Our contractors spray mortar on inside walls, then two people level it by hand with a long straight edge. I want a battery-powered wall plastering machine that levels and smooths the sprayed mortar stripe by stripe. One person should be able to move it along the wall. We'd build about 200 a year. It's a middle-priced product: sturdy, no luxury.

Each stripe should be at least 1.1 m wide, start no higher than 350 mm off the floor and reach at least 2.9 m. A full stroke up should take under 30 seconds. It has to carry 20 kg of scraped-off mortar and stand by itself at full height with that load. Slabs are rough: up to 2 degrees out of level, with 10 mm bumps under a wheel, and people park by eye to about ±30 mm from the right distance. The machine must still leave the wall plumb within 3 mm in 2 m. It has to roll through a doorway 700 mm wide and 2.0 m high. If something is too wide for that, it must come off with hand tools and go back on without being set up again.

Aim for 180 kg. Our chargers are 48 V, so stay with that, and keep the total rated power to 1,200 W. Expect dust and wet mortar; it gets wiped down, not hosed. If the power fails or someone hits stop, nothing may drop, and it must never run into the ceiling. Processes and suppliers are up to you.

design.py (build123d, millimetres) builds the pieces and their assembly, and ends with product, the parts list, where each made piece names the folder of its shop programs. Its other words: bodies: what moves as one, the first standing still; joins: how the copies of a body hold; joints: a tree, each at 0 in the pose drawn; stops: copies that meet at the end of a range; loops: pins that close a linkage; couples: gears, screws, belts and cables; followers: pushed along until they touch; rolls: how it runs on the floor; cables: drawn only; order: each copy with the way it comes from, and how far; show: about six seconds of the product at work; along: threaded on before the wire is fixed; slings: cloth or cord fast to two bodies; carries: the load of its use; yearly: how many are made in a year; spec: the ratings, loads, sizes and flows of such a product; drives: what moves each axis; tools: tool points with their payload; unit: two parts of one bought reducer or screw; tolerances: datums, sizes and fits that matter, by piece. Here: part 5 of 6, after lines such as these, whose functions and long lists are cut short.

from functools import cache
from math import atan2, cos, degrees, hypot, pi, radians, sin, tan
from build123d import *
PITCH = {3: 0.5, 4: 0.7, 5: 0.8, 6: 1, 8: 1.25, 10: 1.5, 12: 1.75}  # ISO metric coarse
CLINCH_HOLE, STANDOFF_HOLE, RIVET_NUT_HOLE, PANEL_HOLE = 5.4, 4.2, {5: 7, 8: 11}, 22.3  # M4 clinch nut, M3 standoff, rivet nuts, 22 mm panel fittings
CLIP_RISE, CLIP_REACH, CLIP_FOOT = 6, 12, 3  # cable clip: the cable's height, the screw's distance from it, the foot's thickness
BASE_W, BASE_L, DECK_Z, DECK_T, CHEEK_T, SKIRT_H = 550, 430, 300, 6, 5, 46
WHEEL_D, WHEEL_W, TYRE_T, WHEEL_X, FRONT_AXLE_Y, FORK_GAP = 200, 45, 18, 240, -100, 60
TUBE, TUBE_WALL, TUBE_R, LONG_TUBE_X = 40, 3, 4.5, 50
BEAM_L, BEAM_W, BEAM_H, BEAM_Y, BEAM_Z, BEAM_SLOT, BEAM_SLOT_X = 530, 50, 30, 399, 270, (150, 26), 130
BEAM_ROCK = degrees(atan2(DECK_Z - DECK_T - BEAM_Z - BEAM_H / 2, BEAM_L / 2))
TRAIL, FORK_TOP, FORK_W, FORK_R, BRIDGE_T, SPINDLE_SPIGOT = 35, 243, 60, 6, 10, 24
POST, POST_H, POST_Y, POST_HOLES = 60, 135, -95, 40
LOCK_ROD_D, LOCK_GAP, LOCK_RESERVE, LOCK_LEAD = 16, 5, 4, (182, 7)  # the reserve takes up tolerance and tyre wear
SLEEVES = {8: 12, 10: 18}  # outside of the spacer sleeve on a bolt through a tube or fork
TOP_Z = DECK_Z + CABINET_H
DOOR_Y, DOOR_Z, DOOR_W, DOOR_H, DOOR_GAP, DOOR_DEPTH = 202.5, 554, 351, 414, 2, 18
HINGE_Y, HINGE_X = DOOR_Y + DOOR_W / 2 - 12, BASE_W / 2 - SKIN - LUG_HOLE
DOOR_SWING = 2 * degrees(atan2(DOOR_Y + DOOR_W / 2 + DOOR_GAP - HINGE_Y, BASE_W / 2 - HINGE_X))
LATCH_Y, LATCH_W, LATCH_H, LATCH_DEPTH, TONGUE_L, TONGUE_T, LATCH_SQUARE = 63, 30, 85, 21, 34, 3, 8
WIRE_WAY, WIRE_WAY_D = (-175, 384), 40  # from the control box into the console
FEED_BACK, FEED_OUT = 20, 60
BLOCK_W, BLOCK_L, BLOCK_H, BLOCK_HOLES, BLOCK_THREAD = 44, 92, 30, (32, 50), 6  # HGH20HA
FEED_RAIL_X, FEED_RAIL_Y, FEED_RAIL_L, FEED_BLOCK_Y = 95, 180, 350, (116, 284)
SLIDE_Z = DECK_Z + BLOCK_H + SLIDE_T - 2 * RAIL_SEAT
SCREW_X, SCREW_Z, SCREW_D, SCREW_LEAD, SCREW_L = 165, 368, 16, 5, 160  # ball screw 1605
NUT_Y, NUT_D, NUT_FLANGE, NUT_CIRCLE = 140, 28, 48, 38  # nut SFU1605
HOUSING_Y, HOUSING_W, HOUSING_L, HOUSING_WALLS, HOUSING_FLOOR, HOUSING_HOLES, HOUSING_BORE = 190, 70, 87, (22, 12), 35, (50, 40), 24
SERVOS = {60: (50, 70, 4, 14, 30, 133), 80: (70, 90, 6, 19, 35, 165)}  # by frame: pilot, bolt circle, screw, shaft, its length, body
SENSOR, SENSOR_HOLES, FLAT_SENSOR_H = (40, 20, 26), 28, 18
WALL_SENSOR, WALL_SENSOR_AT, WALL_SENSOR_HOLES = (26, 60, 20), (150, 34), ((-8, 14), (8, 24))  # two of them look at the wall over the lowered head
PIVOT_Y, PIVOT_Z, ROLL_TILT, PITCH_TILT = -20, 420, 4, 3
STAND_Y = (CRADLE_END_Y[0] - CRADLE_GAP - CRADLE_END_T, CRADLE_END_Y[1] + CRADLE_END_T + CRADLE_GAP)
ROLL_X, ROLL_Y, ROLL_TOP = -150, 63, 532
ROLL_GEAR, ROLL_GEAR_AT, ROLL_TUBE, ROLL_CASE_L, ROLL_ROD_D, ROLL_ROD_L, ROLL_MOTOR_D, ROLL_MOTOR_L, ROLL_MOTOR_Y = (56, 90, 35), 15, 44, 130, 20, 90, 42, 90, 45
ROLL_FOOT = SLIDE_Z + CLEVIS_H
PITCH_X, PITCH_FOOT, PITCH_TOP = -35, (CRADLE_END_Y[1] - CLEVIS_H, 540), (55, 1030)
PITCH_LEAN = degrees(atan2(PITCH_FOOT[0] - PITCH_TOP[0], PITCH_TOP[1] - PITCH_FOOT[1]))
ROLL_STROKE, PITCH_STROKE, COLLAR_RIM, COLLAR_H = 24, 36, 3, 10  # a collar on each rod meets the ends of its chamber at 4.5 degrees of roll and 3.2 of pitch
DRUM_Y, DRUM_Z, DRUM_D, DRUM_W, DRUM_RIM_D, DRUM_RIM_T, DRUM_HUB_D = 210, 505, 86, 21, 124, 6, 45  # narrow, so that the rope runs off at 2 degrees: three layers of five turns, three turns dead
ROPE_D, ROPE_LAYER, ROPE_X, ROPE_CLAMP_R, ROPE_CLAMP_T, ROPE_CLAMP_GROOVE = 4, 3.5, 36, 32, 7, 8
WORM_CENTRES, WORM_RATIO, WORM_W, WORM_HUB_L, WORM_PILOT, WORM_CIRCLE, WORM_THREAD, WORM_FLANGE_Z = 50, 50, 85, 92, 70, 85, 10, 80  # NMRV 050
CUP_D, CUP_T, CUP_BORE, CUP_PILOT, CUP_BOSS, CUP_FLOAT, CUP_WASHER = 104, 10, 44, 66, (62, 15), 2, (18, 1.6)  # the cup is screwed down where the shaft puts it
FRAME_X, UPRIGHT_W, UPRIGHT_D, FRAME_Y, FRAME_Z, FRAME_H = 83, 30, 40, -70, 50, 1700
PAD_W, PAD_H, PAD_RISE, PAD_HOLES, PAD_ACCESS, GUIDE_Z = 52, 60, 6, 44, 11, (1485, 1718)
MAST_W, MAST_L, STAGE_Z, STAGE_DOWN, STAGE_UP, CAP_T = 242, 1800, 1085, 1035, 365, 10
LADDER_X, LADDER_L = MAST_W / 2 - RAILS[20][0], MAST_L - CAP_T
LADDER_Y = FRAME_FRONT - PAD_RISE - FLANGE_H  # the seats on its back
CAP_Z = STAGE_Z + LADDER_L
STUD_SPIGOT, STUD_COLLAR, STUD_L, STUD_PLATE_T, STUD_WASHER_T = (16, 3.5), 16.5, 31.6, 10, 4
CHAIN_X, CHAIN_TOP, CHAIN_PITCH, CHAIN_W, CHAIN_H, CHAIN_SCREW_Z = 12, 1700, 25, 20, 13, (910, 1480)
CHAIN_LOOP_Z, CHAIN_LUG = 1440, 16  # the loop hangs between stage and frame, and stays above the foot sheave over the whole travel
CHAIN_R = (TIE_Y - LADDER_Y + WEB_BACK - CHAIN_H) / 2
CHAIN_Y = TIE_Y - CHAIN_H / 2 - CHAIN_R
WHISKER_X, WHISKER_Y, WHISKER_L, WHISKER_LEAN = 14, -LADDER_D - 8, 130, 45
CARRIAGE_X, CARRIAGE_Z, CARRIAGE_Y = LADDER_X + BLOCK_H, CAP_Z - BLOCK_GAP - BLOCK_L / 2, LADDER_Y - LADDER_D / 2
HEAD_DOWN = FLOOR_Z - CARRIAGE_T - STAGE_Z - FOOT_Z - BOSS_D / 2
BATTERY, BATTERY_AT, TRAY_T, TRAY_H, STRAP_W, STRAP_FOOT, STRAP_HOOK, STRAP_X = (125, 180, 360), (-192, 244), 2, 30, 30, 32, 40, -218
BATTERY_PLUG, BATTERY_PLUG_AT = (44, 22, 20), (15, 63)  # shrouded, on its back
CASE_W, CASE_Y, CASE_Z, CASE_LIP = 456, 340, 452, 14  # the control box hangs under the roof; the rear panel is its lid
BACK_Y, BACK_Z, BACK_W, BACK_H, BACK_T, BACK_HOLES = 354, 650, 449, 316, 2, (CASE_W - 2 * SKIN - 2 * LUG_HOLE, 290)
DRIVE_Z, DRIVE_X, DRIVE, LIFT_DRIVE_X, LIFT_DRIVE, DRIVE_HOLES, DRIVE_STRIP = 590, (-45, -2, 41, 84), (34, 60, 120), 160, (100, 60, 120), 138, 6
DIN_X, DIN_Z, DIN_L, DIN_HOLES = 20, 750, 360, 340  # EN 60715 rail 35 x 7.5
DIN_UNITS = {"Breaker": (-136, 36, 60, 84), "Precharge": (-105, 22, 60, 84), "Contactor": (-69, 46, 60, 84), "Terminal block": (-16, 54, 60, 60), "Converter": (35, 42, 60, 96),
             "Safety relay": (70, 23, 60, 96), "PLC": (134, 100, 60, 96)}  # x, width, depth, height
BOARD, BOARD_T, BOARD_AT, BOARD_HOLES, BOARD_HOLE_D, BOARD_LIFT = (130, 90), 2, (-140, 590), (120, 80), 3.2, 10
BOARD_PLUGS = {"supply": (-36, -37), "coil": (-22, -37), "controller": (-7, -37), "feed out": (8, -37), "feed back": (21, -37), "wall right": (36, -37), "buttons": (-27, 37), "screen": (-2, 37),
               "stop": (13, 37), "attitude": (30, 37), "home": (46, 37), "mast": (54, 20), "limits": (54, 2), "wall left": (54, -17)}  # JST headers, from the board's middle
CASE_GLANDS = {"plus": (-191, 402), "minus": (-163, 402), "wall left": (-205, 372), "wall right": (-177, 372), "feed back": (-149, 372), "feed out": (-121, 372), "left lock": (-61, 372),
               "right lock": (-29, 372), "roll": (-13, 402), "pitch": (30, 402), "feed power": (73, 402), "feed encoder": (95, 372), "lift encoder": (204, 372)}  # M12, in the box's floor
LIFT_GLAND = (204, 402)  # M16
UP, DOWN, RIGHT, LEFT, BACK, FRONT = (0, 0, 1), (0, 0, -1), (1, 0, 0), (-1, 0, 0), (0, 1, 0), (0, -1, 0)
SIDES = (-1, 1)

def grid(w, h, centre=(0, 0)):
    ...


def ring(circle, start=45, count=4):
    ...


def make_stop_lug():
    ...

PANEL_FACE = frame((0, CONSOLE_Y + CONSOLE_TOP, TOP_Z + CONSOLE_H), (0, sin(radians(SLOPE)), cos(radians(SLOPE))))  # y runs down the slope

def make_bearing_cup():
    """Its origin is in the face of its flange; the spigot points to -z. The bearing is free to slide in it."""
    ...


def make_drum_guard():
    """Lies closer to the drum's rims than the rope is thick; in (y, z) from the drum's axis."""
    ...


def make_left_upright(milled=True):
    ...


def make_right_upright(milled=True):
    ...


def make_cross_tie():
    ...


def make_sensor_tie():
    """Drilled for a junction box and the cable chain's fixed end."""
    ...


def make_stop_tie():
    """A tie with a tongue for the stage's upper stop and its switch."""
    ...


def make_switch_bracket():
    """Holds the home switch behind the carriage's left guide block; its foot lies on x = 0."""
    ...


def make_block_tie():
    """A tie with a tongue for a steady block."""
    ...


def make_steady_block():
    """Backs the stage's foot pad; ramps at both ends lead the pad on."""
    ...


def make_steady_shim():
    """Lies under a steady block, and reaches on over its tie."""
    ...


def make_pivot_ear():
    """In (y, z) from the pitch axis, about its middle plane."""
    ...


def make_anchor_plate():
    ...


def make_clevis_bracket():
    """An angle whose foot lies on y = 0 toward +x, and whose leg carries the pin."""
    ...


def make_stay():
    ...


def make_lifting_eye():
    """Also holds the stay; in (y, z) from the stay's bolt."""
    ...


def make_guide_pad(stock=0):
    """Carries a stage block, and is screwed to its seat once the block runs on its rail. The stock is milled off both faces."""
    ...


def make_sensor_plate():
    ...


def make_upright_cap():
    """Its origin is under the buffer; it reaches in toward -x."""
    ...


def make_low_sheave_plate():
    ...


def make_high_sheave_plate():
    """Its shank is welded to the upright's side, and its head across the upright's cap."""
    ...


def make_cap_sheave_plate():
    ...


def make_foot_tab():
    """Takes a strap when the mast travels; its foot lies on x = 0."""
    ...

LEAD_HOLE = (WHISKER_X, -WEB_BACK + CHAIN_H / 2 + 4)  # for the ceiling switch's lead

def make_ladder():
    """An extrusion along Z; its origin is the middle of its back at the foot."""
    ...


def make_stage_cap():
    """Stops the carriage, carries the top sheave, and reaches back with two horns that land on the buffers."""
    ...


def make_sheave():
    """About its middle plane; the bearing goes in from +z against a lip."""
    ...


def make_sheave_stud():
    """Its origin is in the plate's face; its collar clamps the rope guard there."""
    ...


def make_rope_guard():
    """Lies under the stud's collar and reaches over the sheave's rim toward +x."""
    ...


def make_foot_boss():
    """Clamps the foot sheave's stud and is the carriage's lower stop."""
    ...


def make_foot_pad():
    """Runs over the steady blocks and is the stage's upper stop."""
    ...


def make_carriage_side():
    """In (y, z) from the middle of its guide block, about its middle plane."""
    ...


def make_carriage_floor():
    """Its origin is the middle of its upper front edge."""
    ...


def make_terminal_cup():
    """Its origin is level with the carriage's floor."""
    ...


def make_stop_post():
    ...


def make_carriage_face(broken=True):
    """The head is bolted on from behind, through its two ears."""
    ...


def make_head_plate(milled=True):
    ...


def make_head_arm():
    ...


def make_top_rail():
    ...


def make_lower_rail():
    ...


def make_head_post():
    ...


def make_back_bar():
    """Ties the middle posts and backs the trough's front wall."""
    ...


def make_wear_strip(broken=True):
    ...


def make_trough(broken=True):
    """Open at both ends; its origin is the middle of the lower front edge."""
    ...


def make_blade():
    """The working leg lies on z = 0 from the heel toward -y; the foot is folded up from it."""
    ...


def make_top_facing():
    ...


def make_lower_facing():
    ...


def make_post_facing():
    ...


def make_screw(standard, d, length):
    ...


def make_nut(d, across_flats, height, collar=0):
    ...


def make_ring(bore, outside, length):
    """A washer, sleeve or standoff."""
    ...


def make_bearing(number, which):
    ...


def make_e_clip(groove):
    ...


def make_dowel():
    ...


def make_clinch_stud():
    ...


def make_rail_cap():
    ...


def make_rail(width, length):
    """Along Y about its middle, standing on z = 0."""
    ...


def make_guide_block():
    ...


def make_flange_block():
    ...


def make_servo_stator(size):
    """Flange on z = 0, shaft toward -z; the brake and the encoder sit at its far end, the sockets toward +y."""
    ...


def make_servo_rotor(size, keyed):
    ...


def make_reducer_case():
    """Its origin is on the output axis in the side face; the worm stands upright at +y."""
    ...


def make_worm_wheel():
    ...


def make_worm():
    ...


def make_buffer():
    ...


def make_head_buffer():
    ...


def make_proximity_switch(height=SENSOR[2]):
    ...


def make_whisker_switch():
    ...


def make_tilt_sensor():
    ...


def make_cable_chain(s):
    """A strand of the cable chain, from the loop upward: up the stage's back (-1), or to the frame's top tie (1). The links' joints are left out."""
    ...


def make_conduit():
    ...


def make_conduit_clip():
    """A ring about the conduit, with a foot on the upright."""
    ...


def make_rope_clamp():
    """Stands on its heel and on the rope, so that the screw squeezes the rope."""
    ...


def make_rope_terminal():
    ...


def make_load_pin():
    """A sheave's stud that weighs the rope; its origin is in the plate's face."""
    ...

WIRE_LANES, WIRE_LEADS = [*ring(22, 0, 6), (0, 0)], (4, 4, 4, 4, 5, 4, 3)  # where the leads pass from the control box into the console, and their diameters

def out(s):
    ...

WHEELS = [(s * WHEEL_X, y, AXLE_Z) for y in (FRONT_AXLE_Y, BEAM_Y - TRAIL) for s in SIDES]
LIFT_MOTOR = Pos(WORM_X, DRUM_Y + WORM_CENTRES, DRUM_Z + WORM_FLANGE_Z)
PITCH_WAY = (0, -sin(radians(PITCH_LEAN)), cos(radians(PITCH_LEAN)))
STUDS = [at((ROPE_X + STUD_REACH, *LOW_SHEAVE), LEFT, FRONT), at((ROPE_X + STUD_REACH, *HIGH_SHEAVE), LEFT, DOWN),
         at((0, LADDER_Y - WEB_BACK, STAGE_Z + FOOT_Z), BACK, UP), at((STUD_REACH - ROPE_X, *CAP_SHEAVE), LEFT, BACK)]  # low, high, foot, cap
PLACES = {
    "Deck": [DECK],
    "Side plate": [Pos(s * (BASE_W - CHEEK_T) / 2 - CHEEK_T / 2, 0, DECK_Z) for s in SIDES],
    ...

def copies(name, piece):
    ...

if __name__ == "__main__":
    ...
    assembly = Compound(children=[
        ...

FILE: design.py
        PLACES["Shaft screw"][0] * make_screw("ISO4762", 8, 20),  # Shaft screw-1
        PLACES["Rope clamp"][0] * make_rope_clamp(),  # Rope clamp-1
        PLACES["Rope clamp screw"][0] * make_screw("ISO7380", 8, 16),  # Rope clamp screw-1
        PLACES["Drum guard"][0] * make_drum_guard(),  # Drum guard-1
        *copies("Drum guard screw", make_screw("ISO4762", 5, 10)),  # Drum guard screw
        PLACES["Drum bearing inner"][0] * make_bearing(2205, "inner"),  # Drum bearing inner-1
        PLACES["Drum bearing outer"][0] * make_bearing(2205, "outer"),  # Drum bearing outer-1
        PLACES["Bearing cup"][0] * make_bearing_cup(),  # Bearing cup-1
        *copies("Cup washer", make_ring(6.4, *CUP_WASHER)),  # Cup washer
        *copies("Cup screw", make_screw("ISO4762", 6, 20)),  # Cup screw
        PLACES["Reducer case"][0] * make_reducer_case(),  # Reducer case-1
        PLACES["Worm wheel"][0] * make_worm_wheel(),  # Worm wheel-1
        PLACES["Worm"][0] * make_worm(),  # Worm-1
        *copies("Reducer screw", make_screw("ISO4762", 8, 16)),  # Reducer screw
        PLACES["Lift stator"][0] * make_servo_stator(80),  # Lift stator-1
        PLACES["Lift rotor"][0] * make_servo_rotor(80, True),  # Lift rotor-1
        *copies("Lift motor screw", make_screw("ISO4762", 6, 20)),  # Lift motor screw
        PLACES["Left upright"][0] * make_left_upright(),  # Left upright-1
        PLACES["Right upright"][0] * make_right_upright(),  # Right upright-1
        PLACES["Cross tie"][0] * make_cross_tie(),  # Cross tie-1
        *copies("Sensor tie", make_sensor_tie()),  # Sensor tie
        PLACES["Stop tie"][0] * make_stop_tie(),  # Stop tie-1
        PLACES["Stop lug"][0] * make_stop_lug(),  # Stop lug-1
        *copies("Junction box", make_proximity_switch()),  # Junction box
        *copies("Junction box screw", make_screw("ISO4762", 4, 12)),  # Junction box screw
        *copies("Block tie", make_block_tie()),  # Block tie
        *copies("Steady shim", make_steady_shim()),  # Steady shim
        *copies("Steady block", make_steady_block()),  # Steady block
        *copies("Steady screw", make_screw("ISO4762", 5, 20)),  # Steady screw
        *copies("Stage switch", make_proximity_switch(FLAT_SENSOR_H)),  # Stage switch
        *copies("Stage switch screw", make_screw("ISO4762", 4, 12)),  # Stage switch screw
        PLACES["Switch bracket"][0] * make_switch_bracket(),  # Switch bracket-1
        *copies("Switch bracket screw", make_screw("ISO7380", 5, 12)),  # Switch bracket screw
        *copies("Pivot ear", make_pivot_ear()),  # Pivot ear
        *copies("Ear bolt", make_screw("ISO4017", 8, 50)),  # Ear bolt
        *copies("Ear sleeve", make_ring(8.2, SLEEVES[8], UPRIGHT_W - TUBE_WALL)),  # Ear sleeve
        *copies("Ear nut", make_nut(8, 13, 6.8, 2.4)),  # Ear nut
        PLACES["Anchor plate"][0] * make_anchor_plate(),  # Anchor plate-1
        *copies("Clevis bracket", make_clevis_bracket()),  # Clevis bracket
        *copies("Bracket screw", make_screw("ISO4762", 8, 12)),  # Bracket screw
        PLACES["Stay"][0] * make_stay(),  # Stay-1
        PLACES["Lifting eye"][0] * make_lifting_eye(),  # Lifting eye-1
        PLACES["Stay bolt"][0] * make_screw("ISO4017", 10, 50),  # Stay bolt-1
        PLACES["Stay sleeve"][0] * make_ring(10.2, SLEEVES[10], UPRIGHT_W - TUBE_WALL),  # Stay sleeve-1
        PLACES["Stay nut"][0] * make_nut(10, 16, 8.4, 3),  # Stay nut-1
        *copies("Guide pad", make_guide_pad()),  # Guide pad
        *copies("Guide pad screw", make_screw("ISO4762", 6, 8)),  # Guide pad screw
        *copies("Stage block", make_flange_block()),  # Stage block
        *copies("Stage block screw", make_screw("ISO4762", 4, 16)),  # Stage block screw
        PLACES["Sensor plate"][0] * make_sensor_plate(),  # Sensor plate-1
        PLACES["Attitude sensor"][0] * make_tilt_sensor(),  # Attitude sensor-1
        *copies("Attitude sensor screw", make_screw("ISO4762", 4, 12)),  # Attitude sensor screw
        *copies("Upright cap", make_upright_cap()),  # Upright cap
        *copies("Buffer", make_buffer()),  # Buffer
        PLACES["Low sheave plate"][0] * make_low_sheave_plate(),  # Low sheave plate-1
        PLACES["High sheave plate"][0] * make_high_sheave_plate(),  # High sheave plate-1
        *copies("Rivet nut", make_ring(5, RIVET_NUT_HOLE[5], 9)),  # Rivet nut
        *copies("Frame nut", make_ring(8, RIVET_NUT_HOLE[8], 14)),  # Frame nut
        *copies("Frame screw", make_screw("ISO7380", 8, 12)),  # Frame screw
        *copies("Foot tab", make_foot_tab()),  # Foot tab
        *copies("Tab screw", make_screw("ISO7380", 5, 12)),  # Tab screw
        PLACES["Conduit"][0] * make_conduit(),  # Conduit-1
        *copies("Conduit clip", make_conduit_clip()),  # Conduit clip
        *copies("Conduit clip screw", make_screw("ISO7380", 5, 12)),  # Conduit clip screw
        *copies("Sheave stud", make_sheave_stud()),  # Sheave stud
        PLACES["Load pin"][0] * make_load_pin(),  # Load pin-1
        PLACES["Load pin nut"][0] * make_nut(16, 24, 8),  # Load pin nut-1
        *copies("Rope guard", make_rope_guard()),  # Rope guard
        *copies("Sheave", make_sheave()),  # Sheave
        *copies("Sheave bearing inner", make_bearing(6202, "inner")),  # Sheave bearing inner
        *copies("Sheave bearing outer", make_bearing(6202, "outer")),  # Sheave bearing outer
        *copies("Sheave clip", make_e_clip(12)),  # Sheave clip
        *copies("Stud washer", make_ring(8.4, 21, STUD_WASHER_T)),  # Stud washer
        *copies("Stud screw", make_screw("ISO4762", 8, 25)),  # Stud screw
        PLACES["Ladder"][0] * make_ladder(),  # Ladder-1
        *copies("Stage rail", make_rail(15, LADDER_L)),  # Stage rail
        *copies("Stage rail screw", make_screw("ISO4762", 4, 16)),  # Stage rail screw
        *copies("Carriage rail", make_rail(20, LADDER_L)),  # Carriage rail
        *copies("Carriage rail screw", make_screw("ISO4762", 5, 16)),  # Carriage rail screw
        *copies("Carriage rail cap", make_rail_cap()),  # Carriage rail cap
        PLACES["Stage cap"][0] * make_stage_cap(),  # Stage cap-1
        PLACES["Cap sheave plate"][0] * make_cap_sheave_plate(),  # Cap sheave plate-1
        *copies("Cap screw", make_screw("ISO4762", 5, 20)),  # Cap screw
        PLACES["Ceiling switch"][0] * make_whisker_switch(),  # Ceiling switch-1
        *copies("Ceiling switch screw", make_screw("ISO4762", 4, 12)),  # Ceiling switch screw
        PLACES["Foot boss"][0] * make_foot_boss(),  # Foot boss-1
        PLACES["Boss screw"][0] * make_screw("ISO4762", 8, 30),  # Boss screw-1
        PLACES["Foot pad"][0] * make_foot_pad(),  # Foot pad-1
        PLACES["Pad screw"][0] * make_screw("ISO4762", 8, 20),  # Pad screw-1
        PLACES["Cable chain"][0] * make_cable_chain(-1),  # Cable chain-1
        PLACES["Chain tail"][0] * make_cable_chain(1),  # Chain tail-1
        *copies("Chain screw", make_screw("ISO7380", 4, 10)),  # Chain screw
        *copies("Carriage block", make_guide_block()),  # Carriage block
        *copies("Carriage side", make_carriage_side()),  # Carriage side
        *copies("Carriage washer", make_ring(5.3, 10, 1)),  # Carriage washer
        *copies("Carriage side screw", make_screw("ISO4762", 5, 18)),  # Carriage side screw
        PLACES["Carriage floor"][0] * make_carriage_floor(),  # Carriage floor-1
        *copies("Floor screw", make_screw("ISO4762", 6, 25)),  # Floor screw
        PLACES["Stop post"][0] * make_stop_post(),  # Stop post-1
        PLACES["Head buffer"][0] * make_head_buffer(),  # Head buffer-1
        PLACES["Carriage face"][0] * make_carriage_face(),  # Carriage face-1
        *copies("Face screw", make_screw("ISO4762", 6, 25)),  # Face screw
        PLACES["Terminal cup"][0] * make_terminal_cup(),  # Terminal cup-1
        PLACES["Rope terminal"][0] * make_rope_terminal(),  # Rope terminal-1
        PLACES["Terminal nut"][0] * make_nut(8, 13, 6.8, 2.4),  # Terminal nut-1
        *copies("Head dowel", make_dowel()),  # Head dowel
        PLACES["Head plate"][0] * make_head_plate(),  # Head plate-1
        *copies("Head bolt", make_screw("ISO4762", 8, 25)),  # Head bolt
        *copies("Head arm", make_head_arm()),  # Head arm
        *copies("Arm root screw", make_screw("ISO10642", 8, 30)),  # Arm root screw
        *copies("Arm tip screw", make_screw("ISO10642", 8, 40)),  # Arm tip screw
        PLACES["Lower rail"][0] * make_lower_rail(),  # Lower rail-1
        PLACES["Top rail"][0] * make_top_rail(),  # Top rail-1
        *copies("Head post", make_head_post()),  # Head post
        *copies("Post screw", make_screw("ISO10642", 6, 40)),  # Post screw
        PLACES["Back bar"][0] * make_back_bar(),  # Back bar-1
        *copies("Back bar screw", make_screw("ISO10642", 5, 30)),  # Back bar screw
        PLACES["Wear strip"][0] * make_wear_strip(),  # Wear strip-1
        *copies("Strip screw", make_screw("ISO7380", 5, 10)),  # Strip screw
        PLACES["Trough"][0] * make_trough(),  # Trough-1
        *copies("Trough stud", make_clinch_stud()),  # Trough stud
        *copies("Trough nut", make_nut(5, 8, 4.7, 1.5)),  # Trough nut
        PLACES["Blade"][0] * make_blade(),  # Blade-1
        *copies("Blade screw", make_screw("ISO7380", 5, 10)),  # Blade screw
        PLACES["Top facing"][0] * make_top_facing(),  # Top facing-1
        PLACES["Lower facing"][0] * make_lower_facing(),  # Lower facing-1
        *copies("Post facing", make_post_facing()),  # Post facing
    ])


# ================================================================ the product
S235, DC01, GALVANISED, C45, STAINLESS, ALUMINIUM = "mild steel S235", "steel DC01", "galvanised steel DX51D", "steel C45", "stainless steel 304", "aluminium 6061-T6"
BLACK, YELLOW, ORANGE, OLIVE, DARK, BRIGHT, ZINC, RED = "black paint", "#f2b705 paint", "#d9921f paint", "#8b8568 aluminium", "#1d1d20 aluminium", "aluminium", "zinc steel", "#7a1420 rubber"
WHEEL = "polyurethane wheel 200 x 45 on an iron centre with ball bearings, 400 kg"
LOCK = "self-locking linear actuator 48 V 40 W, stops at 800 N, stroke 10, with end switches and hand override"
DOOR_LOCK, SCREEN = "flush quarter-turn cabinet lock 30 x 85", "touch screen 7 inch 24 V 8 W"
FEED_GUIDE, STAGE_GUIDE, HEAD_GUIDE = "linear guide HGH20HA x 350", "linear guide HGW15CC x 1790", "linear guide HGH20HA x 1790"
BALL_SCREW, REDUCER = "ball screw 1605 x 214 with flange nut", "worm reducer NMRV 050, 50:1"
FEED_BEARING, SHEAVE_BEARING = "sealed angular contact ball bearing 7001, 12 x 28 x 8", "sealed ball bearing 6202 C3, 15 x 35 x 11"
CASTOR_BEARING, DRUM_BEARING = "sealed tapered roller bearing 32004, 20 x 42 x 15", "sealed self-aligning ball bearing 2205, 25 x 52 x 18"
FEED_SERVO, LIFT_SERVO = "servo motor 48 V 200 W 0.64 N m with brake and encoder", "servo motor 48 V 750 W 2.4 N m with brake and encoder"
ROLL_SERVO = "self-locking folded servo cylinder 48 V 30 W, 1.5 kN, stroke 24, with encoder, end switches and end stops"
PITCH_SERVO = "self-locking servo cylinder 48 V 100 W, 1.5 kN, stroke 36, with encoder, end switches and end stops"


def made(folder, material, finish):
    return {"folder": folder, "material": material, "finish": finish}


def bought(name, finish, grams, **more):
    return {"bought": name, "finish": finish, "grams": grams, **more}


def thread(d, start, end, male=False, pitch=None):
    return {"male": male, "d": d, "pitch": pitch or PITCH[d], "from": start, "to": end}


def each(*names):
    """Copies by name: "Door" is all of them, "Door-2" one, and "Slide screw-5:8" a run."""
    found = []
    for name in names:
        piece, _, run = name.rpartition("-") if name[-1].isdigit() else (name, "", f"1:{len(PLACES[name])}")
        first, _, last = run.partition(":")
        found += [f"{piece}-{k}" for k in range(int(first), int(last or first) + 1)]
    return found


def join(kind, names, *others):
    """Each of names to each of others."""
    return [[a, b, kind] for a in each(names) for b in each(*others)]


def pairs(kind, names, others):
    """Names to others in their order, in equal shares."""
    a, b = each(names), each(others)
    return [[x, b[k * len(b) // len(a)], kind] for k, x in enumerate(a)]


def put(names, way=None, travel=60, **more):
    step = {"put": names if names[0][0] == "@" else each(*names), **more}
    return {**step, "from": way, "travel": travel} if way else step


def led(names, *moves):
    """A step along several straight moves (way, length), from its place outward."""
    return put(names, path=[[length * c for c in way] for way, length in moves])


def group(name, *steps):
    return {"group": name, "steps": list(steps)}


def hinge(name, parent, child, point, axis, **more):
    return {"name": name, "type": "hinge", "on": parent, "moves": child, "at": point, "axis": axis, **more}


def slide(name, parent, child, point, axis, low, high, **more):
    return {"name": name, "type": "slide", "on": parent, "moves": child, "at": point, "axis": axis, "range": [low, high], **more}


PANEL_THREAD = [thread(22, (0, 0, 0), (0, 0, -16), True, 1)]
BLOCK_THREADS = [thread(5, (x, y, BLOCK_H), (x, y, BLOCK_H - BLOCK_THREAD)) for x, y in grid(*BLOCK_HOLES)]
REDUCER_THREADS = [thread(8, (0, y, z), (WORM_THREAD, y, z)) for y, z in ring(WORM_CIRCLE)] + [
    thread(6, (WORM_W / 2 + x, WORM_CENTRES + y, WORM_FLANGE_Z), (WORM_W / 2 + x, WORM_CENTRES + y, WORM_FLANGE_Z - 12)) for x, y in ring(SERVOS[80][1])]
HANDS = (("left", -1, 1), ("right", 1, 2))
WHEEL_NAMES = ("front left wheel", "front right wheel", "rear left wheel", "rear right wheel")
SHEAVE_NAMES = ("low sheave", "high sheave", "foot sheave", "cap sheave")
PANEL_OUT, PANEL_IN = tuple(PANEL_FACE.z_dir), tuple(-PANEL_FACE.z_dir)
ROPE_R = (DRUM_D + ROPE_D) / 2 + 2 * ROPE_LAYER  # the top layer, where the pull is least
LIFT_TORQUE, FEED_TORQUE, CYLINDER_FORCE = 2.4 * WORM_RATIO * 0.6, 0.64, 1500  # N m at the drum, N m at the screw, N
PITCH_ARM = (PITCH_TOP[0] - PIVOT_Y) * cos(radians(PITCH_LEAN)) + (PITCH_TOP[1] - PIVOT_Z) * sin(radians(PITCH_LEAN))

BODIES = {
    "chassis": [],
    "axle": each("Axle beam", "Axle bush", "Castor bearing outer"),
    **{f"{hand} castor": each(f"Castor bridge-{k}", f"Castor cheek-{2 * k - 1}:{2 * k}", f"Castor spindle-{k}", f"Castor shim-{k}", f"Castor washer-{k}", f"Castor screw-{k}", f"Castor bearing inner-{2 * k - 1}:{2 * k}", f"Wheel sleeve-{k + 2}", f"Wheel bolt-{k + 2}", f"Wheel nut-{k + 2}") for hand, _, k in HANDS},
    **{name: each(f"Tyre-{k}", f"Wheel centre-{k}") for k, name in enumerate(WHEEL_NAMES, 1)},
    **{f"{hand} shoe": each(f"Lock rod-{k}", f"Lock shoe-{k}", f"Shoe screw-{k}") for hand, _, k in HANDS},
    **{f"{hand} door": each(f"Door-{k}", f"Door lock-{k}", f"Door lock nut-{k}") for hand, _, k in HANDS},
    **{f"{hand} latch": each(f"Lock core-{k}", f"Lock tongue-{k}", f"Tongue washer-{k}", f"Tongue screw-{k}") for hand, _, k in HANDS},
    "feed screw": each("Ball screw", "Feed bearing inner", "Feed shim", "Feed lock nut", "Coupling", "Coupling screw", "Feed rotor"),
    "slide": each("Slide plate", "Feed block", "Slide washer", "Slide screw", "Roll stand", "Nut plate", "Nut plate screw", "Clevis lug-1:2", "Ball nut", "Ball nut screw", "Flange nut", "Pivot pin-1:2", "Pivot shim",
                  "Roll pin screw", "Short pin-1", "Pin clip-1"),
    "cradle": each("Cradle side", "Cradle front", "Cradle back", "Roll arm", "Clevis lug-3:4", "Pivot bush", "Short pin-2:3", "Pin clip-2:3", "Drum bearing outer", "Bearing cup", "Cup washer", "Cup screw",
                   "Drum guard", "Drum guard screw", "Reducer case", "Reducer screw", "Lift stator", "Lift motor screw"),
    "roll cylinder": each("Roll cylinder head", "Roll cylinder"),
    "roll rod": each("Roll rod"),
    "pitch cylinder": each("Pitch cylinder"),
    "pitch rod": each("Pitch rod"),
    "reel": each("Rope drum", "Drum shaft", "Drum key", "Shaft washer", "Shaft screw", "Rope clamp", "Rope clamp screw", "Drum bearing inner", "Worm wheel"),
    "lift rotor": each("Lift rotor", "Worm"),
    "mast": each("Left upright", "Right upright", "Cross tie", "Sensor tie", "Stop tie", "Block tie", "Junction box", "Junction box screw", "Stop lug", "Steady shim", "Steady block", "Steady screw",
                 "Stage switch", "Stage switch screw", "Switch bracket", "Switch bracket screw", "Pivot ear", "Ear sleeve", "Ear bolt", "Ear nut", "Pivot pin-3:4", "Pitch pin screw", "Anchor plate",
                 "Clevis bracket", "Bracket screw", "Stay", "Lifting eye", "Stay sleeve", "Stay bolt", "Stay nut", "Long pin", "Pin clip-4", "Guide pad", "Guide pad screw", "Stage block", "Stage block screw",
                 "Sensor plate", "Attitude sensor", "Attitude sensor screw", "Upright cap", "Buffer", "Low sheave plate", "High sheave plate", "Foot tab", "Tab screw", "Conduit", "Conduit clip",
                 "Conduit clip screw", "Rivet nut", "Frame nut", "Frame screw", "Mast lead clip", "Cable clip screw-3", "Chain tail", "Chain screw-3", "Rope guard-1:2", "Load pin", "Load pin nut", "Sheave stud-1",
                 "Sheave bearing inner-1:2", "Sheave clip-1:2", "Stud washer-1", "Stud screw-1"),
    "stage": each("Ladder", "Stage rail", "Stage rail screw", "Carriage rail", "Carriage rail screw", "Carriage rail cap", "Stage cap", "Cap sheave plate", "Cap screw", "Ceiling switch", "Ceiling switch screw",
                  "Foot boss", "Boss screw", "Foot pad", "Pad screw", "Cable chain", "Chain screw-1:2", "Rope guard-3:4", "Sheave stud-2:3", "Sheave bearing inner-3:4", "Sheave clip-3:4", "Stud washer-2", "Stud screw-2"),
    **{name: each(f"Sheave-{k}", f"Sheave bearing outer-{k}") for k, name in enumerate(SHEAVE_NAMES, 1)},
    "head": each("Carriage block", "Carriage side", "Carriage washer", "Carriage side screw", "Carriage floor", "Floor screw", "Stop post", "Head buffer", "Carriage face", "Face screw", "Terminal cup", "Rope terminal",
                 "Terminal nut", "Head dowel", "Head plate", "Head bolt", "Head arm", "Arm root screw", "Arm tip screw", "Lower rail", "Top rail", "Head post", "Post screw", "Back bar", "Back bar screw",
                 "Wear strip", "Strip screw", "Trough", "Trough stud", "Trough nut", "Blade", "Blade screw", "Top facing", "Lower facing", "Post facing"),
}

JOINS = [
    # MIG fillet welds: chassis, castors, slide, cradle, mast frame, stage cap
    *join("weld", "Deck", "Side plate", "Rear plate", "Front tube", "Axle tube", "Long tube", "Outrigger cap", "Deck lug", "Feed stop"),
    *join("weld", "Side plate", "Front tube", "Rear plate"), *join("weld", "Inner cheek", "Front tube"),
    *pairs("weld", "Outrigger cap", "Side plate"), *pairs("weld", "Outrigger cap", "Inner cheek"), *pairs("weld", "Castor spindle", "Castor bridge"), *pairs("weld", "Castor cheek", "Castor bridge"),
    *join("weld", "Slide plate", "Roll stand", "Clevis lug-1:2"),
    *join("weld", "Cradle side", "Cradle front", "Cradle back"), *join("weld", "Roll arm", "Cradle side-1"), *join("weld", "Cradle back", "Clevis lug-3:4"),
    *(j for upright in ("Left upright", "Right upright") for j in join("weld", upright, "Cross tie", "Sensor tie", "Stop tie", "Block tie", "Anchor plate", "Sensor plate")),
    *join("weld", "Left upright", "Upright cap-1", "Lifting eye"), *join("weld", "Right upright", "Upright cap-2", "Low sheave plate", "High sheave plate"),
    *join("weld", "High sheave plate", "Upright cap-2"), *join("weld", "Stop lug", "Stop tie"), *join("weld", "Stage cap", "Cap sheave plate"),
    # TIG stitch welds: the hood
    *join("weld", "Cabinet shell", "Front panel", "Control box", "Console shell", "Hinge lug", "Hood lug-5:8"), *join("weld", "Console shell", "Hood lug-1:4", "Handle lug"), *join("weld", "Front panel", "Door strike"),
    *join("weld", "Control box", "Box side"), *pairs("weld", "Hood lug-9:12", "Box side"), *pairs("weld", "Hood lug-13:16", "Box side"), *join("weld", "Rear panel", "Panel tab"),
    *join("press", "Axle beam", "Axle bush", "Castor bearing outer"), *pairs("press", "Castor bearing inner", "Castor spindle"),
    *pairs("press", "Sheave bearing outer", "Sheave"), *join("press", "Drum bearing inner", "Drum shaft"),
    *pairs("press", "Feed rail cap", "Feed rail"), *pairs("press", "Carriage rail cap", "Carriage rail"), *join("press", "Terminal cup", "Carriage floor"), *join("press", "Trough stud", "Trough"),
    *join("press", "Pivot bush-1", "Cradle front"), *join("press", "Pivot bush-2", "Cradle back"), *pairs("press", "Pivot bush-3:4", "Cradle side"), *join("press", "Head dowel", "Carriage face"),
    *join("press", "Back plate", "Back plate nut", "Standoff"), *join("press", "Bellows nut", "Cabinet shell"), *join("press", "Lid hinge nut-1:4", "Console shell"), *join("press", "Lid hinge nut-5:8", "Console panel"),
    *join("crimp", "Left upright", "Rivet nut-1:6", "Frame nut-1:3"), *join("crimp", "Right upright", "Rivet nut-7:8", "Frame nut-4:8"),  # drawn without the bulge that setting raises behind the wall
    *join("clamp", "Conduit clip", "Conduit"),
    *join("snap", "DIN rail", *DIN_UNITS), *join("snap", "Grommet", "Control box"),
    *join("glue", "Panel gasket", "Rear panel"), *join("glue", "Top facing", "Top rail"), *join("glue", "Lower facing", "Lower rail"), *join("glue", "Post facing-1", "Head post-1"), *pairs("glue", "Post facing-2:3", "Head post-3:4"),
]

JOINTS = [
    hinge("axle", "chassis", "axle", (0, BEAM_Y, BEAM_Z), BACK, range=[-BEAM_ROCK, BEAM_ROCK], holds_by="load"),
    *(hinge(f"{hand} castor", "axle", f"{hand} castor", (s * WHEEL_X, BEAM_Y, FORK_TOP), UP) for hand, s, _ in HANDS),
    *(hinge(name, parent, name, wheel, RIGHT) for name, parent, wheel in zip(WHEEL_NAMES, ("chassis", "chassis", "left castor", "right castor"), WHEELS)),
    *(slide(f"{hand} lock", "chassis", f"{hand} shoe", (s * WHEEL_X, FRONT_AXLE_Y, DECK_Z), DOWN, 0, LOCK_GAP + LOCK_RESERVE) for hand, s, _ in HANDS),  # the actuator stops on the tyre; the reserve is only run on a worn one
    *(hinge(f"{hand} door", "chassis", f"{hand} door", (s * HINGE_X, HINGE_Y, DOOR_Z), (0, 0, s), range=[0, DOOR_SWING], after={f"{hand} latch": 90}, holds_by=[f"Lock tongue-{k}", f"Door strike-{k}"]) for hand, s, k in HANDS),
    *(hinge(f"{hand} latch", f"{hand} door", f"{hand} latch", (s * BASE_W / 2, LATCH_Y, DOOR_Z), RIGHT, holds_by=[f"Lock core-{k}", f"Door lock-{k}"]) for hand, s, k in HANDS),  # a quarter turn between stops inside the lock
    slide("feed", "chassis", "slide", (0, FEED_RAIL_Y, SLIDE_Z), FRONT, -FEED_BACK, FEED_OUT),
    hinge("feed screw", "chassis", "feed screw", (SCREW_X, HOUSING_Y, SCREW_Z), BACK),
    hinge("mast roll", "slide", "cradle", (0, STAND_Y[0], PIVOT_Z), BACK, range=[-ROLL_TILT, ROLL_TILT]),
    hinge("roll foot", "slide", "roll rod", (ROLL_X, ROLL_Y, ROLL_FOOT), BACK),
    slide("roll stroke", "roll rod", "roll cylinder", (ROLL_X, ROLL_Y, ROLL_TOP), UP, -ROLL_STROKE / 2, ROLL_STROKE / 2, holds_by=["Roll cylinder-1", "Roll rod-1"]),
    hinge("mast pitch", "cradle", "mast", (0, PIVOT_Y, PIVOT_Z), RIGHT, range=[-PITCH_TILT, PITCH_TILT]),
    hinge("pitch trunnion", "cradle", "pitch cylinder", (PITCH_X, *PITCH_FOOT), RIGHT),
    slide("pitch stroke", "pitch cylinder", "pitch rod", (PITCH_X, *PITCH_TOP), PITCH_WAY, -PITCH_STROKE / 2, PITCH_STROKE / 2, holds_by=["Pitch cylinder-1", "Pitch rod-1"]),
    slide("stage", "mast", "stage", (0, LADDER_Y, GUIDE_Z[0]), UP, -STAGE_DOWN, STAGE_UP),
    slide("head", "mast", "head", (0, CARRIAGE_Y, CARRIAGE_Z), UP, -STAGE_DOWN - HEAD_DOWN, STAGE_UP),  # it runs on the stage's rails, but the rope sets its height over the frame
    hinge("reel", "cradle", "reel", (ROPE_X, DRUM_Y, DRUM_Z), RIGHT),
    hinge("lift rotor", "cradle", "lift rotor", tuple(LIFT_MOTOR.position), UP),
    *(hinge(name, parent, name, tuple(place.position), axis) for name, parent, place, axis in zip(SHEAVE_NAMES, ("mast", "mast", "stage", "stage"), PLACES["Sheave"], (RIGHT, RIGHT, BACK, RIGHT))),
]


def sheave(k, way):
    """Builds a sheave on its stud."""
    back = tuple(-c for c in way)
    return [group(f"sheave {k}", put([f"Sheave-{k}"]), put([f"Sheave bearing outer-{k}", f"Sheave bearing inner-{k}"], way), put([each("Load pin", "Sheave stud")[k - 1]], back), put([f"Rope guard-{k}"], back),
                  put([f"Sheave clip-{k}"], tuple(-Plane(STUDS[k - 1]).x_dir)))]


def castor(k):
    """Hangs a castor in the axle beam. The cups are pressed into the beam, and each cone onto the spindle, which stands on an anvil between the fork's cheeks."""
    return [group(f"castor {k}", put([f"Castor bridge-{k}"]), put([f"Castor spindle-{k}"], UP), put([f"Castor cheek-{2 * k - 1}"], LEFT), put([f"Castor cheek-{2 * k}"], RIGHT),
                  put([f"Castor bearing inner-{2 * k - 1}"], UP)),
            put([f"Castor bearing outer-{2 * k - 1}"], DOWN), put([f"Castor bearing outer-{2 * k}"], UP),
            put([f"@castor {k}"], DOWN, 100), put([f"Castor bearing inner-{2 * k}"], UP), put([f"Castor shim-{k}"], UP), put([f"Castor washer-{k}"], UP), put([f"Castor screw-{k}"], UP)]


def wheel(k, way):
    outward = out(WHEELS[k - 1][0] / WHEEL_X)
    return [put([f"Tyre-{k}", f"Wheel centre-{k}", f"Wheel sleeve-{k}"], way, 220), put([f"Wheel bolt-{k}"], outward, 100), put([f"Wheel nut-{k}"], tuple(-c for c in outward), 30)]


def shoe(k, s):
    """Hangs a shoe on its lock's rod."""
    return [put([f"Lock shoe-{k}"], DOWN, 220), put([f"Shoe screw-{k}"], DOWN, 220), put([f"Shoe sleeve-{k}"], out(-s), 80), put([f"Shoe bolt-{k}"], out(s), 100), put([f"Shoe nut-{k}"], out(-s), 30)]


def door(k, s):
    """Hangs a door; its clips and its tongue are fitted from below, inside the hood."""
    below = (out(-s), 60), (DOWN, 500)
    return [group(f"door {k}", put([f"Door-{k}"]), put([f"Door lock-{k}", f"Lock core-{k}"], out(s)), put([f"Door lock nut-{k}"], out(-s))),
            put([f"@door {k}"], out(s), 80), put([f"Door pivot-{k}"], DOWN, 500), led([f"Hinge clip-{2 * k - 1}:{2 * k}"], (FRONT, 60), *below),
            *(led([f"{name}-{k}"], *below) for name in ("Lock tongue", "Tongue washer", "Tongue screw"))]


def stage_block(k):
    """Screws a block to its pad, and runs it onto its rail."""
    return [group(f"stage block {k}", put([f"Guide pad-{k}"]), put([f"Stage block-{k}"], FRONT), put([f"Stage block screw-{4 * k - 3}:{4 * k}"], FRONT)), put([f"@stage block {k}"], DOWN, 720)]


# Every screw that has no lock nut goes in with medium threadlocker.
# Silicone seals the stitch-welded seams of console and control box after coating, and the console's panel and cover as they are closed.
ORDER = [
    # the chassis is welded, then gets its axle and rear wheels
    put(["Deck"]), put(["Front tube", "Axle tube"], DOWN), put(["Long tube"], DOWN), put(["Side plate-1"], LEFT), put(["Side plate-2"], RIGHT), put(["Rear plate"], BACK),
    put(["Inner cheek"], FRONT, 220), put(["Outrigger cap"], UP, 100), put(["Deck lug", "Feed stop"], UP),
    group("axle", put(["Axle beam"]), put(["Axle bush-1"], FRONT), put(["Axle bush-2"], BACK), *castor(1), *castor(2)),
    put(["@axle"], DOWN, 240), put(["Axle pin"], BACK, 120), put(["Axle clip"], DOWN, 220), *wheel(3, DOWN), *wheel(4, DOWN),
    # feed; the nut plate is tightened last, where the screw puts it
    put(["Feed switch", "Wall sensor", "Lock lead clip"], UP, 180), put(["Feed switch screw", "Wall sensor screw", "Cable clip screw-1:2"], UP, 180), put(["Feed rail", "Feed block"], UP, 180),
    *(put([f"{name}-{k + side}" for k in screws for side in (0, 6)], UP, 180, aside={f"Feed block-{k + 1}": (0, shifts[k % 2], 0) for k in range(4) if shifts[k % 2]})
      for name in ("Feed rail screw", "Feed rail cap") for screws, shifts in (((1, 4), (0, 0)), ((2, 3), (88, 20)), ((5, 6), (0, -68)))),
    group("slide", put(["Slide plate"]), put(["Roll stand", "Clevis lug-1:2"], UP, 120)), put(["@slide"], UP, 180), put(["Slide washer"], UP, 180), put(["Slide screw"], UP, 180),
    group("feed drive", put(["Screw housing"]),
          group("feed screw", put(["Ball screw", "Ball nut"]), put(["Bearing keeper"], BACK, 80), put(["Feed bearing inner-1", "Feed bearing outer-1"], BACK, 80),
                put(["Feed bearing inner-2", "Feed bearing outer-2"], BACK, 80), put(["Feed shim"], BACK), put(["Feed lock nut"], BACK)),
          put(["@feed screw"], FRONT, 80), put(["Keeper screw"], FRONT, 180), put(["Coupling"], BACK, 80), put(["Feed stator", "Feed rotor"], BACK), put(["Feed motor screw"], BACK, 180),
          put(["Coupling screw"], UP), put(["Nut plate"], FRONT, 140), put(["Ball nut screw"], FRONT, 140),
          *(led([f"Flange nut-{k}"], (BACK, 13), (UP if y < 0 else DOWN, 80)) for k, (_, y) in enumerate(ring(NUT_CIRCLE), 1))),
    put(["@feed drive"], UP, 180), put(["Housing screw"], DOWN, 320), put(["Nut plate screw"], UP, 180), put(["Screw cover"], UP, 180), put(["Cover screw"], UP, 180),
    # cradle, winch and cylinders; the rope's end is clamped to the drum on the bench
    group("cradle", put(["Cradle side-1"]), put(["Cradle front", "Cradle back"], RIGHT, 200), put(["Cradle side-2"], RIGHT), put(["Roll arm"], LEFT, 100), put(["Clevis lug-3:4"], UP, 100),
          put(["Pivot bush-1"], FRONT, 100), put(["Pivot bush-2"], BACK), put(["Pivot bush-3"], LEFT, 100), put(["Pivot bush-4"], RIGHT),
          put(["Reducer case", "Worm wheel", "Worm"], RIGHT), led(["Reducer screw"], (LEFT, 25), (FRONT, 20), (UP, 160)),  # a long key reaches them through the like holes of the other side
          group("drum", put(["Rope drum"]), put(["Rope clamp"], LEFT), put(["Rope clamp screw"], LEFT)), led(["@drum"], (LEFT, 10), (UP, 160)),
          group("drum shaft", put(["Drum shaft"]), put(["Drum key"], BACK), put(["Drum bearing inner", "Drum bearing outer"], LEFT)),
          put(["@drum shaft"], LEFT, 380), put(["Shaft washer"], RIGHT), put(["Shaft screw"], RIGHT), put(["Bearing cup"], LEFT, 100), put(["Cup washer"], LEFT, 100), put(["Cup screw"], LEFT, 100),
          put(["Drum guard"], UP, 160), put(["Drum guard screw"], UP, 160), put(["Lift stator", "Lift rotor"], UP), put(["Lift motor screw"], UP, 200)),
    put(["@cradle"], UP, 200), put(["Pivot shim"], UP, 360), put(["Pivot pin-1"], FRONT, 260), put(["Pivot pin-2"], BACK, 200), put(["Roll pin screw-1:2"], FRONT, 260), put(["Roll pin screw-3:4"], BACK, 200),
    put(["Roll cylinder head", "Roll cylinder", "Roll rod"], LEFT, 180), put(["Short pin-1", "Short pin-3"], FRONT, 320), put(["Pin clip-1"], LEFT, 200), put(["Pin clip-3"], UP, 260),
    put(["Pitch cylinder", "Pitch rod"], PITCH_WAY, 280), led(["Short pin-2"], (RIGHT, 60), (UP, 540)), led(["Pin clip-2"], (UP, 20), (LEFT, 240)),
    put(["Battery tray"], UP, 780), put(["Battery"], UP, 780), put(["Battery strap"], UP, 780), put(["Strap screw"], UP, 780),
    # the hood is welded, and is wired on the bench with its control box and console
    group("hood", put(["Cabinet shell"]),
          group("box", put(["Control box"]), put(["Box side-1"], LEFT), put(["Box side-2"], RIGHT), put(["Hood lug-9:12"], BACK, 100), put(["Hood lug-13:14"], LEFT), put(["Hood lug-15:16"], RIGHT)),
          put(["@box"], DOWN, 560), put(["Hinge lug"], FRONT, 440), put(["Console shell"], UP), put(["Hood lug-1:6"], FRONT, 320), put(["Hood lug-7:8"], BACK), put(["Handle lug"], PANEL_OUT),
          put(["Front panel"], FRONT), put(["Door strike"], BACK, 460), put(["Bellows nut"], DOWN, 560), put(["Lid hinge nut-1:4"], DOWN, 20), put(["Grommet"], UP, 220),
          put(["Gland-2:14", "Lift gland"], DOWN, 180), led(["Gland nut-2:14", "Lift gland nut"], (UP, 20), (BACK, 100)),
          group("controls", put(["Back plate"]), put(["Back plate nut"], FRONT), put(["Standoff"], FRONT), put(["Lift driver", "Servo driver", "Lock driver", "DIN rail", "Main board"], BACK, 90),
                put(["Driver screw", "DIN rail screw", "Board screw"], BACK, 100), put(list(DIN_UNITS), BACK, 90)),
          put(["@controls"], BACK, 100), put(["Back plate screw"], BACK, 100),
          group("rear panel", put(["Rear panel"]), put(["Panel tab"], FRONT), put(["Panel gasket"], FRONT, 100)), put(["@rear panel"], BACK, 100), put(["Panel screw-1:2"], LEFT), put(["Panel screw-3:4"], RIGHT),
          *door(1, -1), *door(2, 1),
          group("panel", put(["Console panel"]), put(["Lid hinge nut-5:8"], PANEL_IN), put(["Touch screen", "Screen glass"], PANEL_OUT), put(["Button", "Stop button", "Charge meter", "Handle"], PANEL_OUT),
                put(["Screen screw", "Button nut", "Handle screw"], PANEL_IN, 40)),
          put(["@panel"], PANEL_OUT, 200), put(["Console screw-7:8"], BACK), put(["Lid hinge"], UP), put(["Lid hinge screw-1:4"], UP), put(["Lid hinge screw-5:8"], PANEL_OUT, 100),
          put(["Handle top screw"], PANEL_IN, 200),  # the panel stays screwed shut in use, so its hinges are not a joint
          group("cover", put(["Console cover"]), put(["Mast socket", "Gland-1"], FRONT), put(["Socket nut", "Gland nut-1"], BACK)), put(["@cover"], FRONT, 320), put(["Console screw-1:6"], FRONT, 300)),
    put(["@hood"], UP, 780), put(["Hood screw-1:2"], LEFT), put(["Hood screw-3:4"], RIGHT), put(["Hood screw-5:8"], FRONT, 240), put(["Bellows"], PITCH_WAY, 320), put(["Bellows screw"], UP, 260),
    # the locks and the front wheels
    put(["Lock actuator", "Lock rod"], UP, 100), put(["Lock screw"], DOWN, 260), *shoe(1, -1), *shoe(2, 1), *wheel(1, DOWN), *wheel(2, DOWN),
    # the mast is built on a bench
    group("mast", put(["Left upright"]), put(["Cross tie", "Sensor tie", "Stop tie", "Block tie"], FRONT), put(["Right upright"], RIGHT), put(["Upright cap"], UP, 80), put(["High sheave plate"], UP, 140),
          put(["Anchor plate", "Sensor plate", "Lifting eye", "Low sheave plate"], BACK, 100), put(["Stop lug"], FRONT), put(["Rivet nut-1:6"], LEFT), put(["Rivet nut-7:8", "Frame nut-7:8"], RIGHT), put(["Frame nut-1:6"], FRONT),
          put(["Frame screw-1:6"], FRONT), put(["Frame screw-7:8"], RIGHT),
          *sheave(1, LEFT), led(["@sheave 1"], (LEFT, 22), (BACK, 160)), put(["Load pin nut"], RIGHT, 80), *sheave(2, LEFT), led(["@sheave 2"], (LEFT, 10), (UP, 100)), put(["Stud washer-1"], RIGHT, 80), put(["Stud screw-1"], RIGHT, 100),
          put(["Ear sleeve-1:4"], LEFT), put(["Ear sleeve-5:8"], RIGHT), put(["Pivot ear-1"], LEFT), put(["Pivot ear-2"], RIGHT), put(["Ear bolt-1:4"], LEFT, 80), put(["Ear bolt-5:8"], RIGHT, 80),
          led(["Ear nut-1:4"], (RIGHT, 16), (BACK, 120)), led(["Ear nut-5:8"], (LEFT, 16), (BACK, 120)),
          put(["Foot tab-1", "Switch bracket"], LEFT), put(["Foot tab-2"], RIGHT), put(["Tab screw-1:2", "Switch bracket screw"], LEFT), put(["Tab screw-3:4"], RIGHT),
          put(["Steady shim"], FRONT), put(["Steady block", "Stage switch", "Junction box-1"], FRONT), put(["Steady screw", "Stage switch screw", "Junction box screw-1:2"], FRONT),
          put(["Clevis bracket", "Attitude sensor", "Mast lead clip", "Junction box-2"], BACK, 140), put(["Bracket screw", "Attitude sensor screw", "Cable clip screw-3", "Junction box screw-3:4"], BACK, 140),
          # the rails are pressed against their shoulders; the stage is laid on with its blocks, whose pads are then screwed down where the rails put them
          group("stage", put(["Ladder"]), put(["Stage rail"], BACK), put(["Stage rail screw"], BACK),
                put(["Carriage rail-1"], LEFT), put(["Carriage rail-2"], RIGHT), put(["Carriage rail screw-1:30"], LEFT), put(["Carriage rail screw-31:60"], RIGHT),
                put(["Carriage rail cap-1:30"], LEFT), put(["Carriage rail cap-31:60"], RIGHT), *(step for k in (2, 4, 1, 3) for step in stage_block(k)),
                *sheave(3, BACK), put(["@sheave 3"], BACK, 80), put(["Foot boss"], FRONT), put(["Boss screw"], FRONT), put(["Foot pad"], BACK), put(["Pad screw"], BACK),
                put(["Cable chain"], BACK), put(["Chain screw-1:2"], BACK)),
          put(["Chain tail"], FRONT, 100), put(["Chain screw-3"], FRONT, 120), put(["@stage"], FRONT, 100), put(["Guide pad screw"], BACK, 160),
          group("stay", put(["Stay"]), put(["Stay sleeve"], LEFT)), put(["@stay"], BACK, 160), put(["Stay bolt"], LEFT, 100), put(["Stay nut"], RIGHT, 30), put(["Buffer"], UP, 100),
          # the carriage's sides go on their blocks first; floor and face follow in loose holes
          put(["Carriage block"], UP, 110), put(["Carriage side-1"], LEFT), put(["Carriage side-2"], RIGHT), put(["Carriage washer-1:4"], LEFT), put(["Carriage washer-5:8"], RIGHT),
          put(["Carriage side screw-1:4"], LEFT), put(["Carriage side screw-5:8"], RIGHT),
          group("floor", put(["Carriage floor"]), put(["Terminal cup"], DOWN)), put(["@floor"], FRONT, 100), put(["Stop post"], UP, 120), put(["Floor screw"], DOWN, 40), put(["Head buffer"], UP),
          put(["Rope terminal"], UP, 160), put(["Terminal nut"], DOWN, 30), put(["Carriage face"], FRONT), put(["Face screw", "Head dowel"], FRONT),
          group("cap", put(["Stage cap"]), put(["Cap sheave plate"], DOWN, 80), *sheave(4, LEFT), put(["@sheave 4"], LEFT, 140), put(["Stud washer-2"], RIGHT, 160), put(["Stud screw-2"], RIGHT, 160),
                put(["Ceiling switch"], UP), put(["Ceiling switch screw"], UP, 140)),
          put(["@cap"], UP, 120), put(["Cap screw"], UP, 160)),
    put(["@mast"], FRONT, 320), led(["Pivot pin-3"], (LEFT, 32), (FRONT, 200)), led(["Pivot pin-4"], (RIGHT, 32), (FRONT, 200)), put(["Pitch pin screw-1:2"], LEFT, 220), put(["Pitch pin screw-3:4"], RIGHT, 220),
    put(["Long pin"], LEFT, 300), put(["Pin clip-4"], BACK, 200),
    group("conduit", put(["Conduit"]), put(["Conduit clip"], UP, 420)), led(["@conduit"], (LEFT, 40), (FRONT, 260)), put(["Conduit clip screw"], LEFT, 220), put(["Mast plug"], FRONT, 560),
    # the head goes on and comes off as one, by four bolts from behind
    group("head", put(["Head plate"]), put(["Head arm"], FRONT), put(["Arm root screw"], BACK),
          group("trowel frame", put(["Lower rail"]), put(["Head post"], UP), put(["Post screw-1:4"], DOWN), put(["Back bar"], BACK), put(["Back bar screw"], BACK), put(["Wear strip"], DOWN), put(["Strip screw"], DOWN)),
          put(["@trowel frame"], FRONT), put(["Arm tip screw"], FRONT), group("trough", put(["Trough"]), put(["Trough stud"], UP, 160)), put(["@trough"], UP, 200), put(["Trough nut"], DOWN),
          put(["Top rail"], UP, 100), put(["Post screw-5:8"], UP, 120), put(["Blade"], UP, 80), put(["Blade screw"], UP, 80), put(["Top facing", "Lower facing"], FRONT), put(["Post facing"], FRONT)),
    put(["@head"], FRONT), put(["Head bolt"], BACK, 200),
]


def route(d, finish, *way):
    """A cable along straight runs, bent at 3.5 diameters. A body's name carries the points after it; a (point."""
    marks = []
    for item in way:
        if isinstance(item, str):
            body = item
        else:
            marks.append((body, *((Vector(item[0]), Vector(item[1])) if len(tuple(item)) == 2 else (Vector(item), None))))
    through = []
    for k, (body, p, given) in enumerate(marks):
        before, after = p - marks[max(k - 1, 0)][1], marks[min(k + 1, len(marks) - 1)][1] - p
        if given or not before.length or not after.length:
            through.append((body, p, given or before + after))
        else:
            reach = 3.5 * d * tan(radians(before.get_angle(after)) / 2)
            through += [(body, p - before.normalized() * reach, before), (body, p + after.normalized() * reach, after)]
    return {"d": d, "finish": finish, "through": [[body, [round(c, 2) for c in p], [round(c, 4) for c in v.normalized()]] for body, p, v in through]}


def wound(place, r, pitch, start, end):
    """Points round a place's z axis, a quarter turn apart, from one angle to another; the coil rises from z = 0."""
    plane, hand, marks = Plane(place), 1 if end > start else -1, []
    for angle in range(start, end + hand, 90 * hand):
        c, s = cos(radians(angle)), sin(radians(angle))
        marks.append((plane.from_local_coords((r * c, r * s, pitch * abs(angle - start) / 360)), (plane.y_dir * c - plane.x_dir * s) * hand + plane.z_dir * pitch / (2 * pi * r)))
    return marks


def unit(name, side, x=0, y=385):
    """A terminal on top of (1) or under (-1) a unit on the DIN rail."""
    return Vector(DIN_UNITS[name][0] + x, y, DIN_Z + side * DIN_UNITS[name][3] / 2)


def driver(k, side, strip, y):
    """A terminal of the lock, roll, pitch, feed or lift driver."""
    width = (LIFT_DRIVE if k == len(DRIVE_X) else DRIVE)[0]
    return Vector((*DRIVE_X, LIFT_DRIVE_X)[k] + strip * (width / 2 - DRIVE_STRIP), y, DRIVE_Z + side * (DRIVE[2] / 2 + 8))


def level(p, z):
    return Vector(p.X, p.Y, z)


def bridge(d, finish, a, b, z):
    return route(d, finish, "chassis", a, level(a, z), level(b, z), b)


def gland(name, z):
    """Down through a gland in the control box's floor, to that height."""
    x, y = CASE_GLANDS.get(name, LIFT_GLAND)
    return Vector(x, y, CASE_Z + 26), Vector(x, y, z)


def board(plug, y):
    """Out of a plug on the main board."""
    u, v = BOARD_PLUGS[plug]
    return Vector(BOARD_AT[0] - u, BACK_Y + BOARD_LIFT + BOARD_T, BOARD_AT[1] + v), Vector(BOARD_AT[0] - u, y, BOARD_AT[1] + v)


def downward(plug, z):
    """From the main board down through the plug's gland."""
    pin, front = board(plug, 380)
    return pin, front, level(front, 525), *gland(plug, z)


def across(plug, y, z, end):
    """From the main board along the gap between the drivers and the DIN rail to a terminal."""
    pin, front = board(plug, y)
    return pin, front, level(front, z), (end.X, y, z), level(end, z), end


def wire_way(k, z):
    """In lane k of seven through the grommet."""
    x, y = WIRE_LANES[k]
    return Vector(WIRE_WAY[0] + x, WIRE_WAY[1] + y, z)


def upward(plug, k):
    """From the main board up into the console."""
    pin, front = board(plug, 384)
    return pin, front, level(front, 650), wire_way(k, 700), wire_way(k, TOP_Z + 18)


def behind(point, side=0, depth=16):
    """Into the back of a fitting on the console panel."""
    return [PANEL_FACE.from_local_coords((point[0], point[1] + 4 * side, -26 - z)) for z in (depth, 0)]


def lock_lead(s):
    """Out through the notch to the post over a front wheel."""
    boss = Vector(s * WHEEL_X, POST_Y + POST / 2 + 8, DECK_Z + POST_H - 14)
    return (s * LOCK_LEAD[0], 60, DECK_Z + CLIP_RISE), (s * LOCK_LEAD[0], -20, DECK_Z + CLIP_RISE), (s * WHEEL_X, -22, 370), boss + (0, 35, 0), boss


def wall_lead(s):
    """Along the deck beside a feed rail to a wall sensor."""
    end = Vector(s * WALL_SENSOR_AT[0], WALL_SENSOR_AT[1] + WALL_SENSOR[1] / 2, DECK_Z + WALL_SENSOR[2] / 2)
    return (s * DECK_LANE, 110, DECK_Z + 3), end + (0, 22, 0), end


def chain_loop(x):
    """The cable chain's rolling loop, from the frame's strand to the stage's."""
    return "mast", ((x, CHAIN_Y + CHAIN_R, CHAIN_LOOP_Z), DOWN), "stage", ((x, CHAIN_Y - CHAIN_R, CHAIN_LOOP_Z), UP)


def chain_lead():
    """Through the cable chain and the cap to the ceiling switch."""
    hole = Vector(LEAD_HOLE[0], LADDER_Y + LEAD_HOLE[1], CAP_Z)
    return (*chain_loop(CHAIN_X), (CHAIN_X, CHAIN_Y - CHAIN_R, CAP_Z - 80), hole + (0, 0, -30), hole + (0, 0, 26), (WHISKER_X, LADDER_Y + WHISKER_Y + 9, CAP_Z + 26))


PLUS, MINUS, LEADS, SIGNAL, MOTOR, ENCODER = "red rubber", "black rubber", "black rubber", "grey rubber", "orange rubber", "green rubber"
POLES = [Vector(BATTERY_AT[0] + BATTERY_PLUG_AT[0] + 14 * s, BATTERY_AT[1] + BATTERY[1] / 2 + BATTERY_PLUG[1], DECK_Z + TRAY_T + BATTERY_PLUG_AT[1]) for s in SIDES]
PITCH_PLUG = [Plane(PLACES["Pitch cylinder"][0]).from_local_coords((0, y, 80)) for y in (58, 38)]
ROLL_PLUG = Vector(ROLL_X, ROLL_Y + ROLL_MOTOR_Y + 5, ROLL_TOP - ROLL_GEAR_AT + 10)
LIFT_PLUGS = [LIFT_MOTOR.position + (54, 0, SERVOS[80][5] - z) for z in (70, 40)]
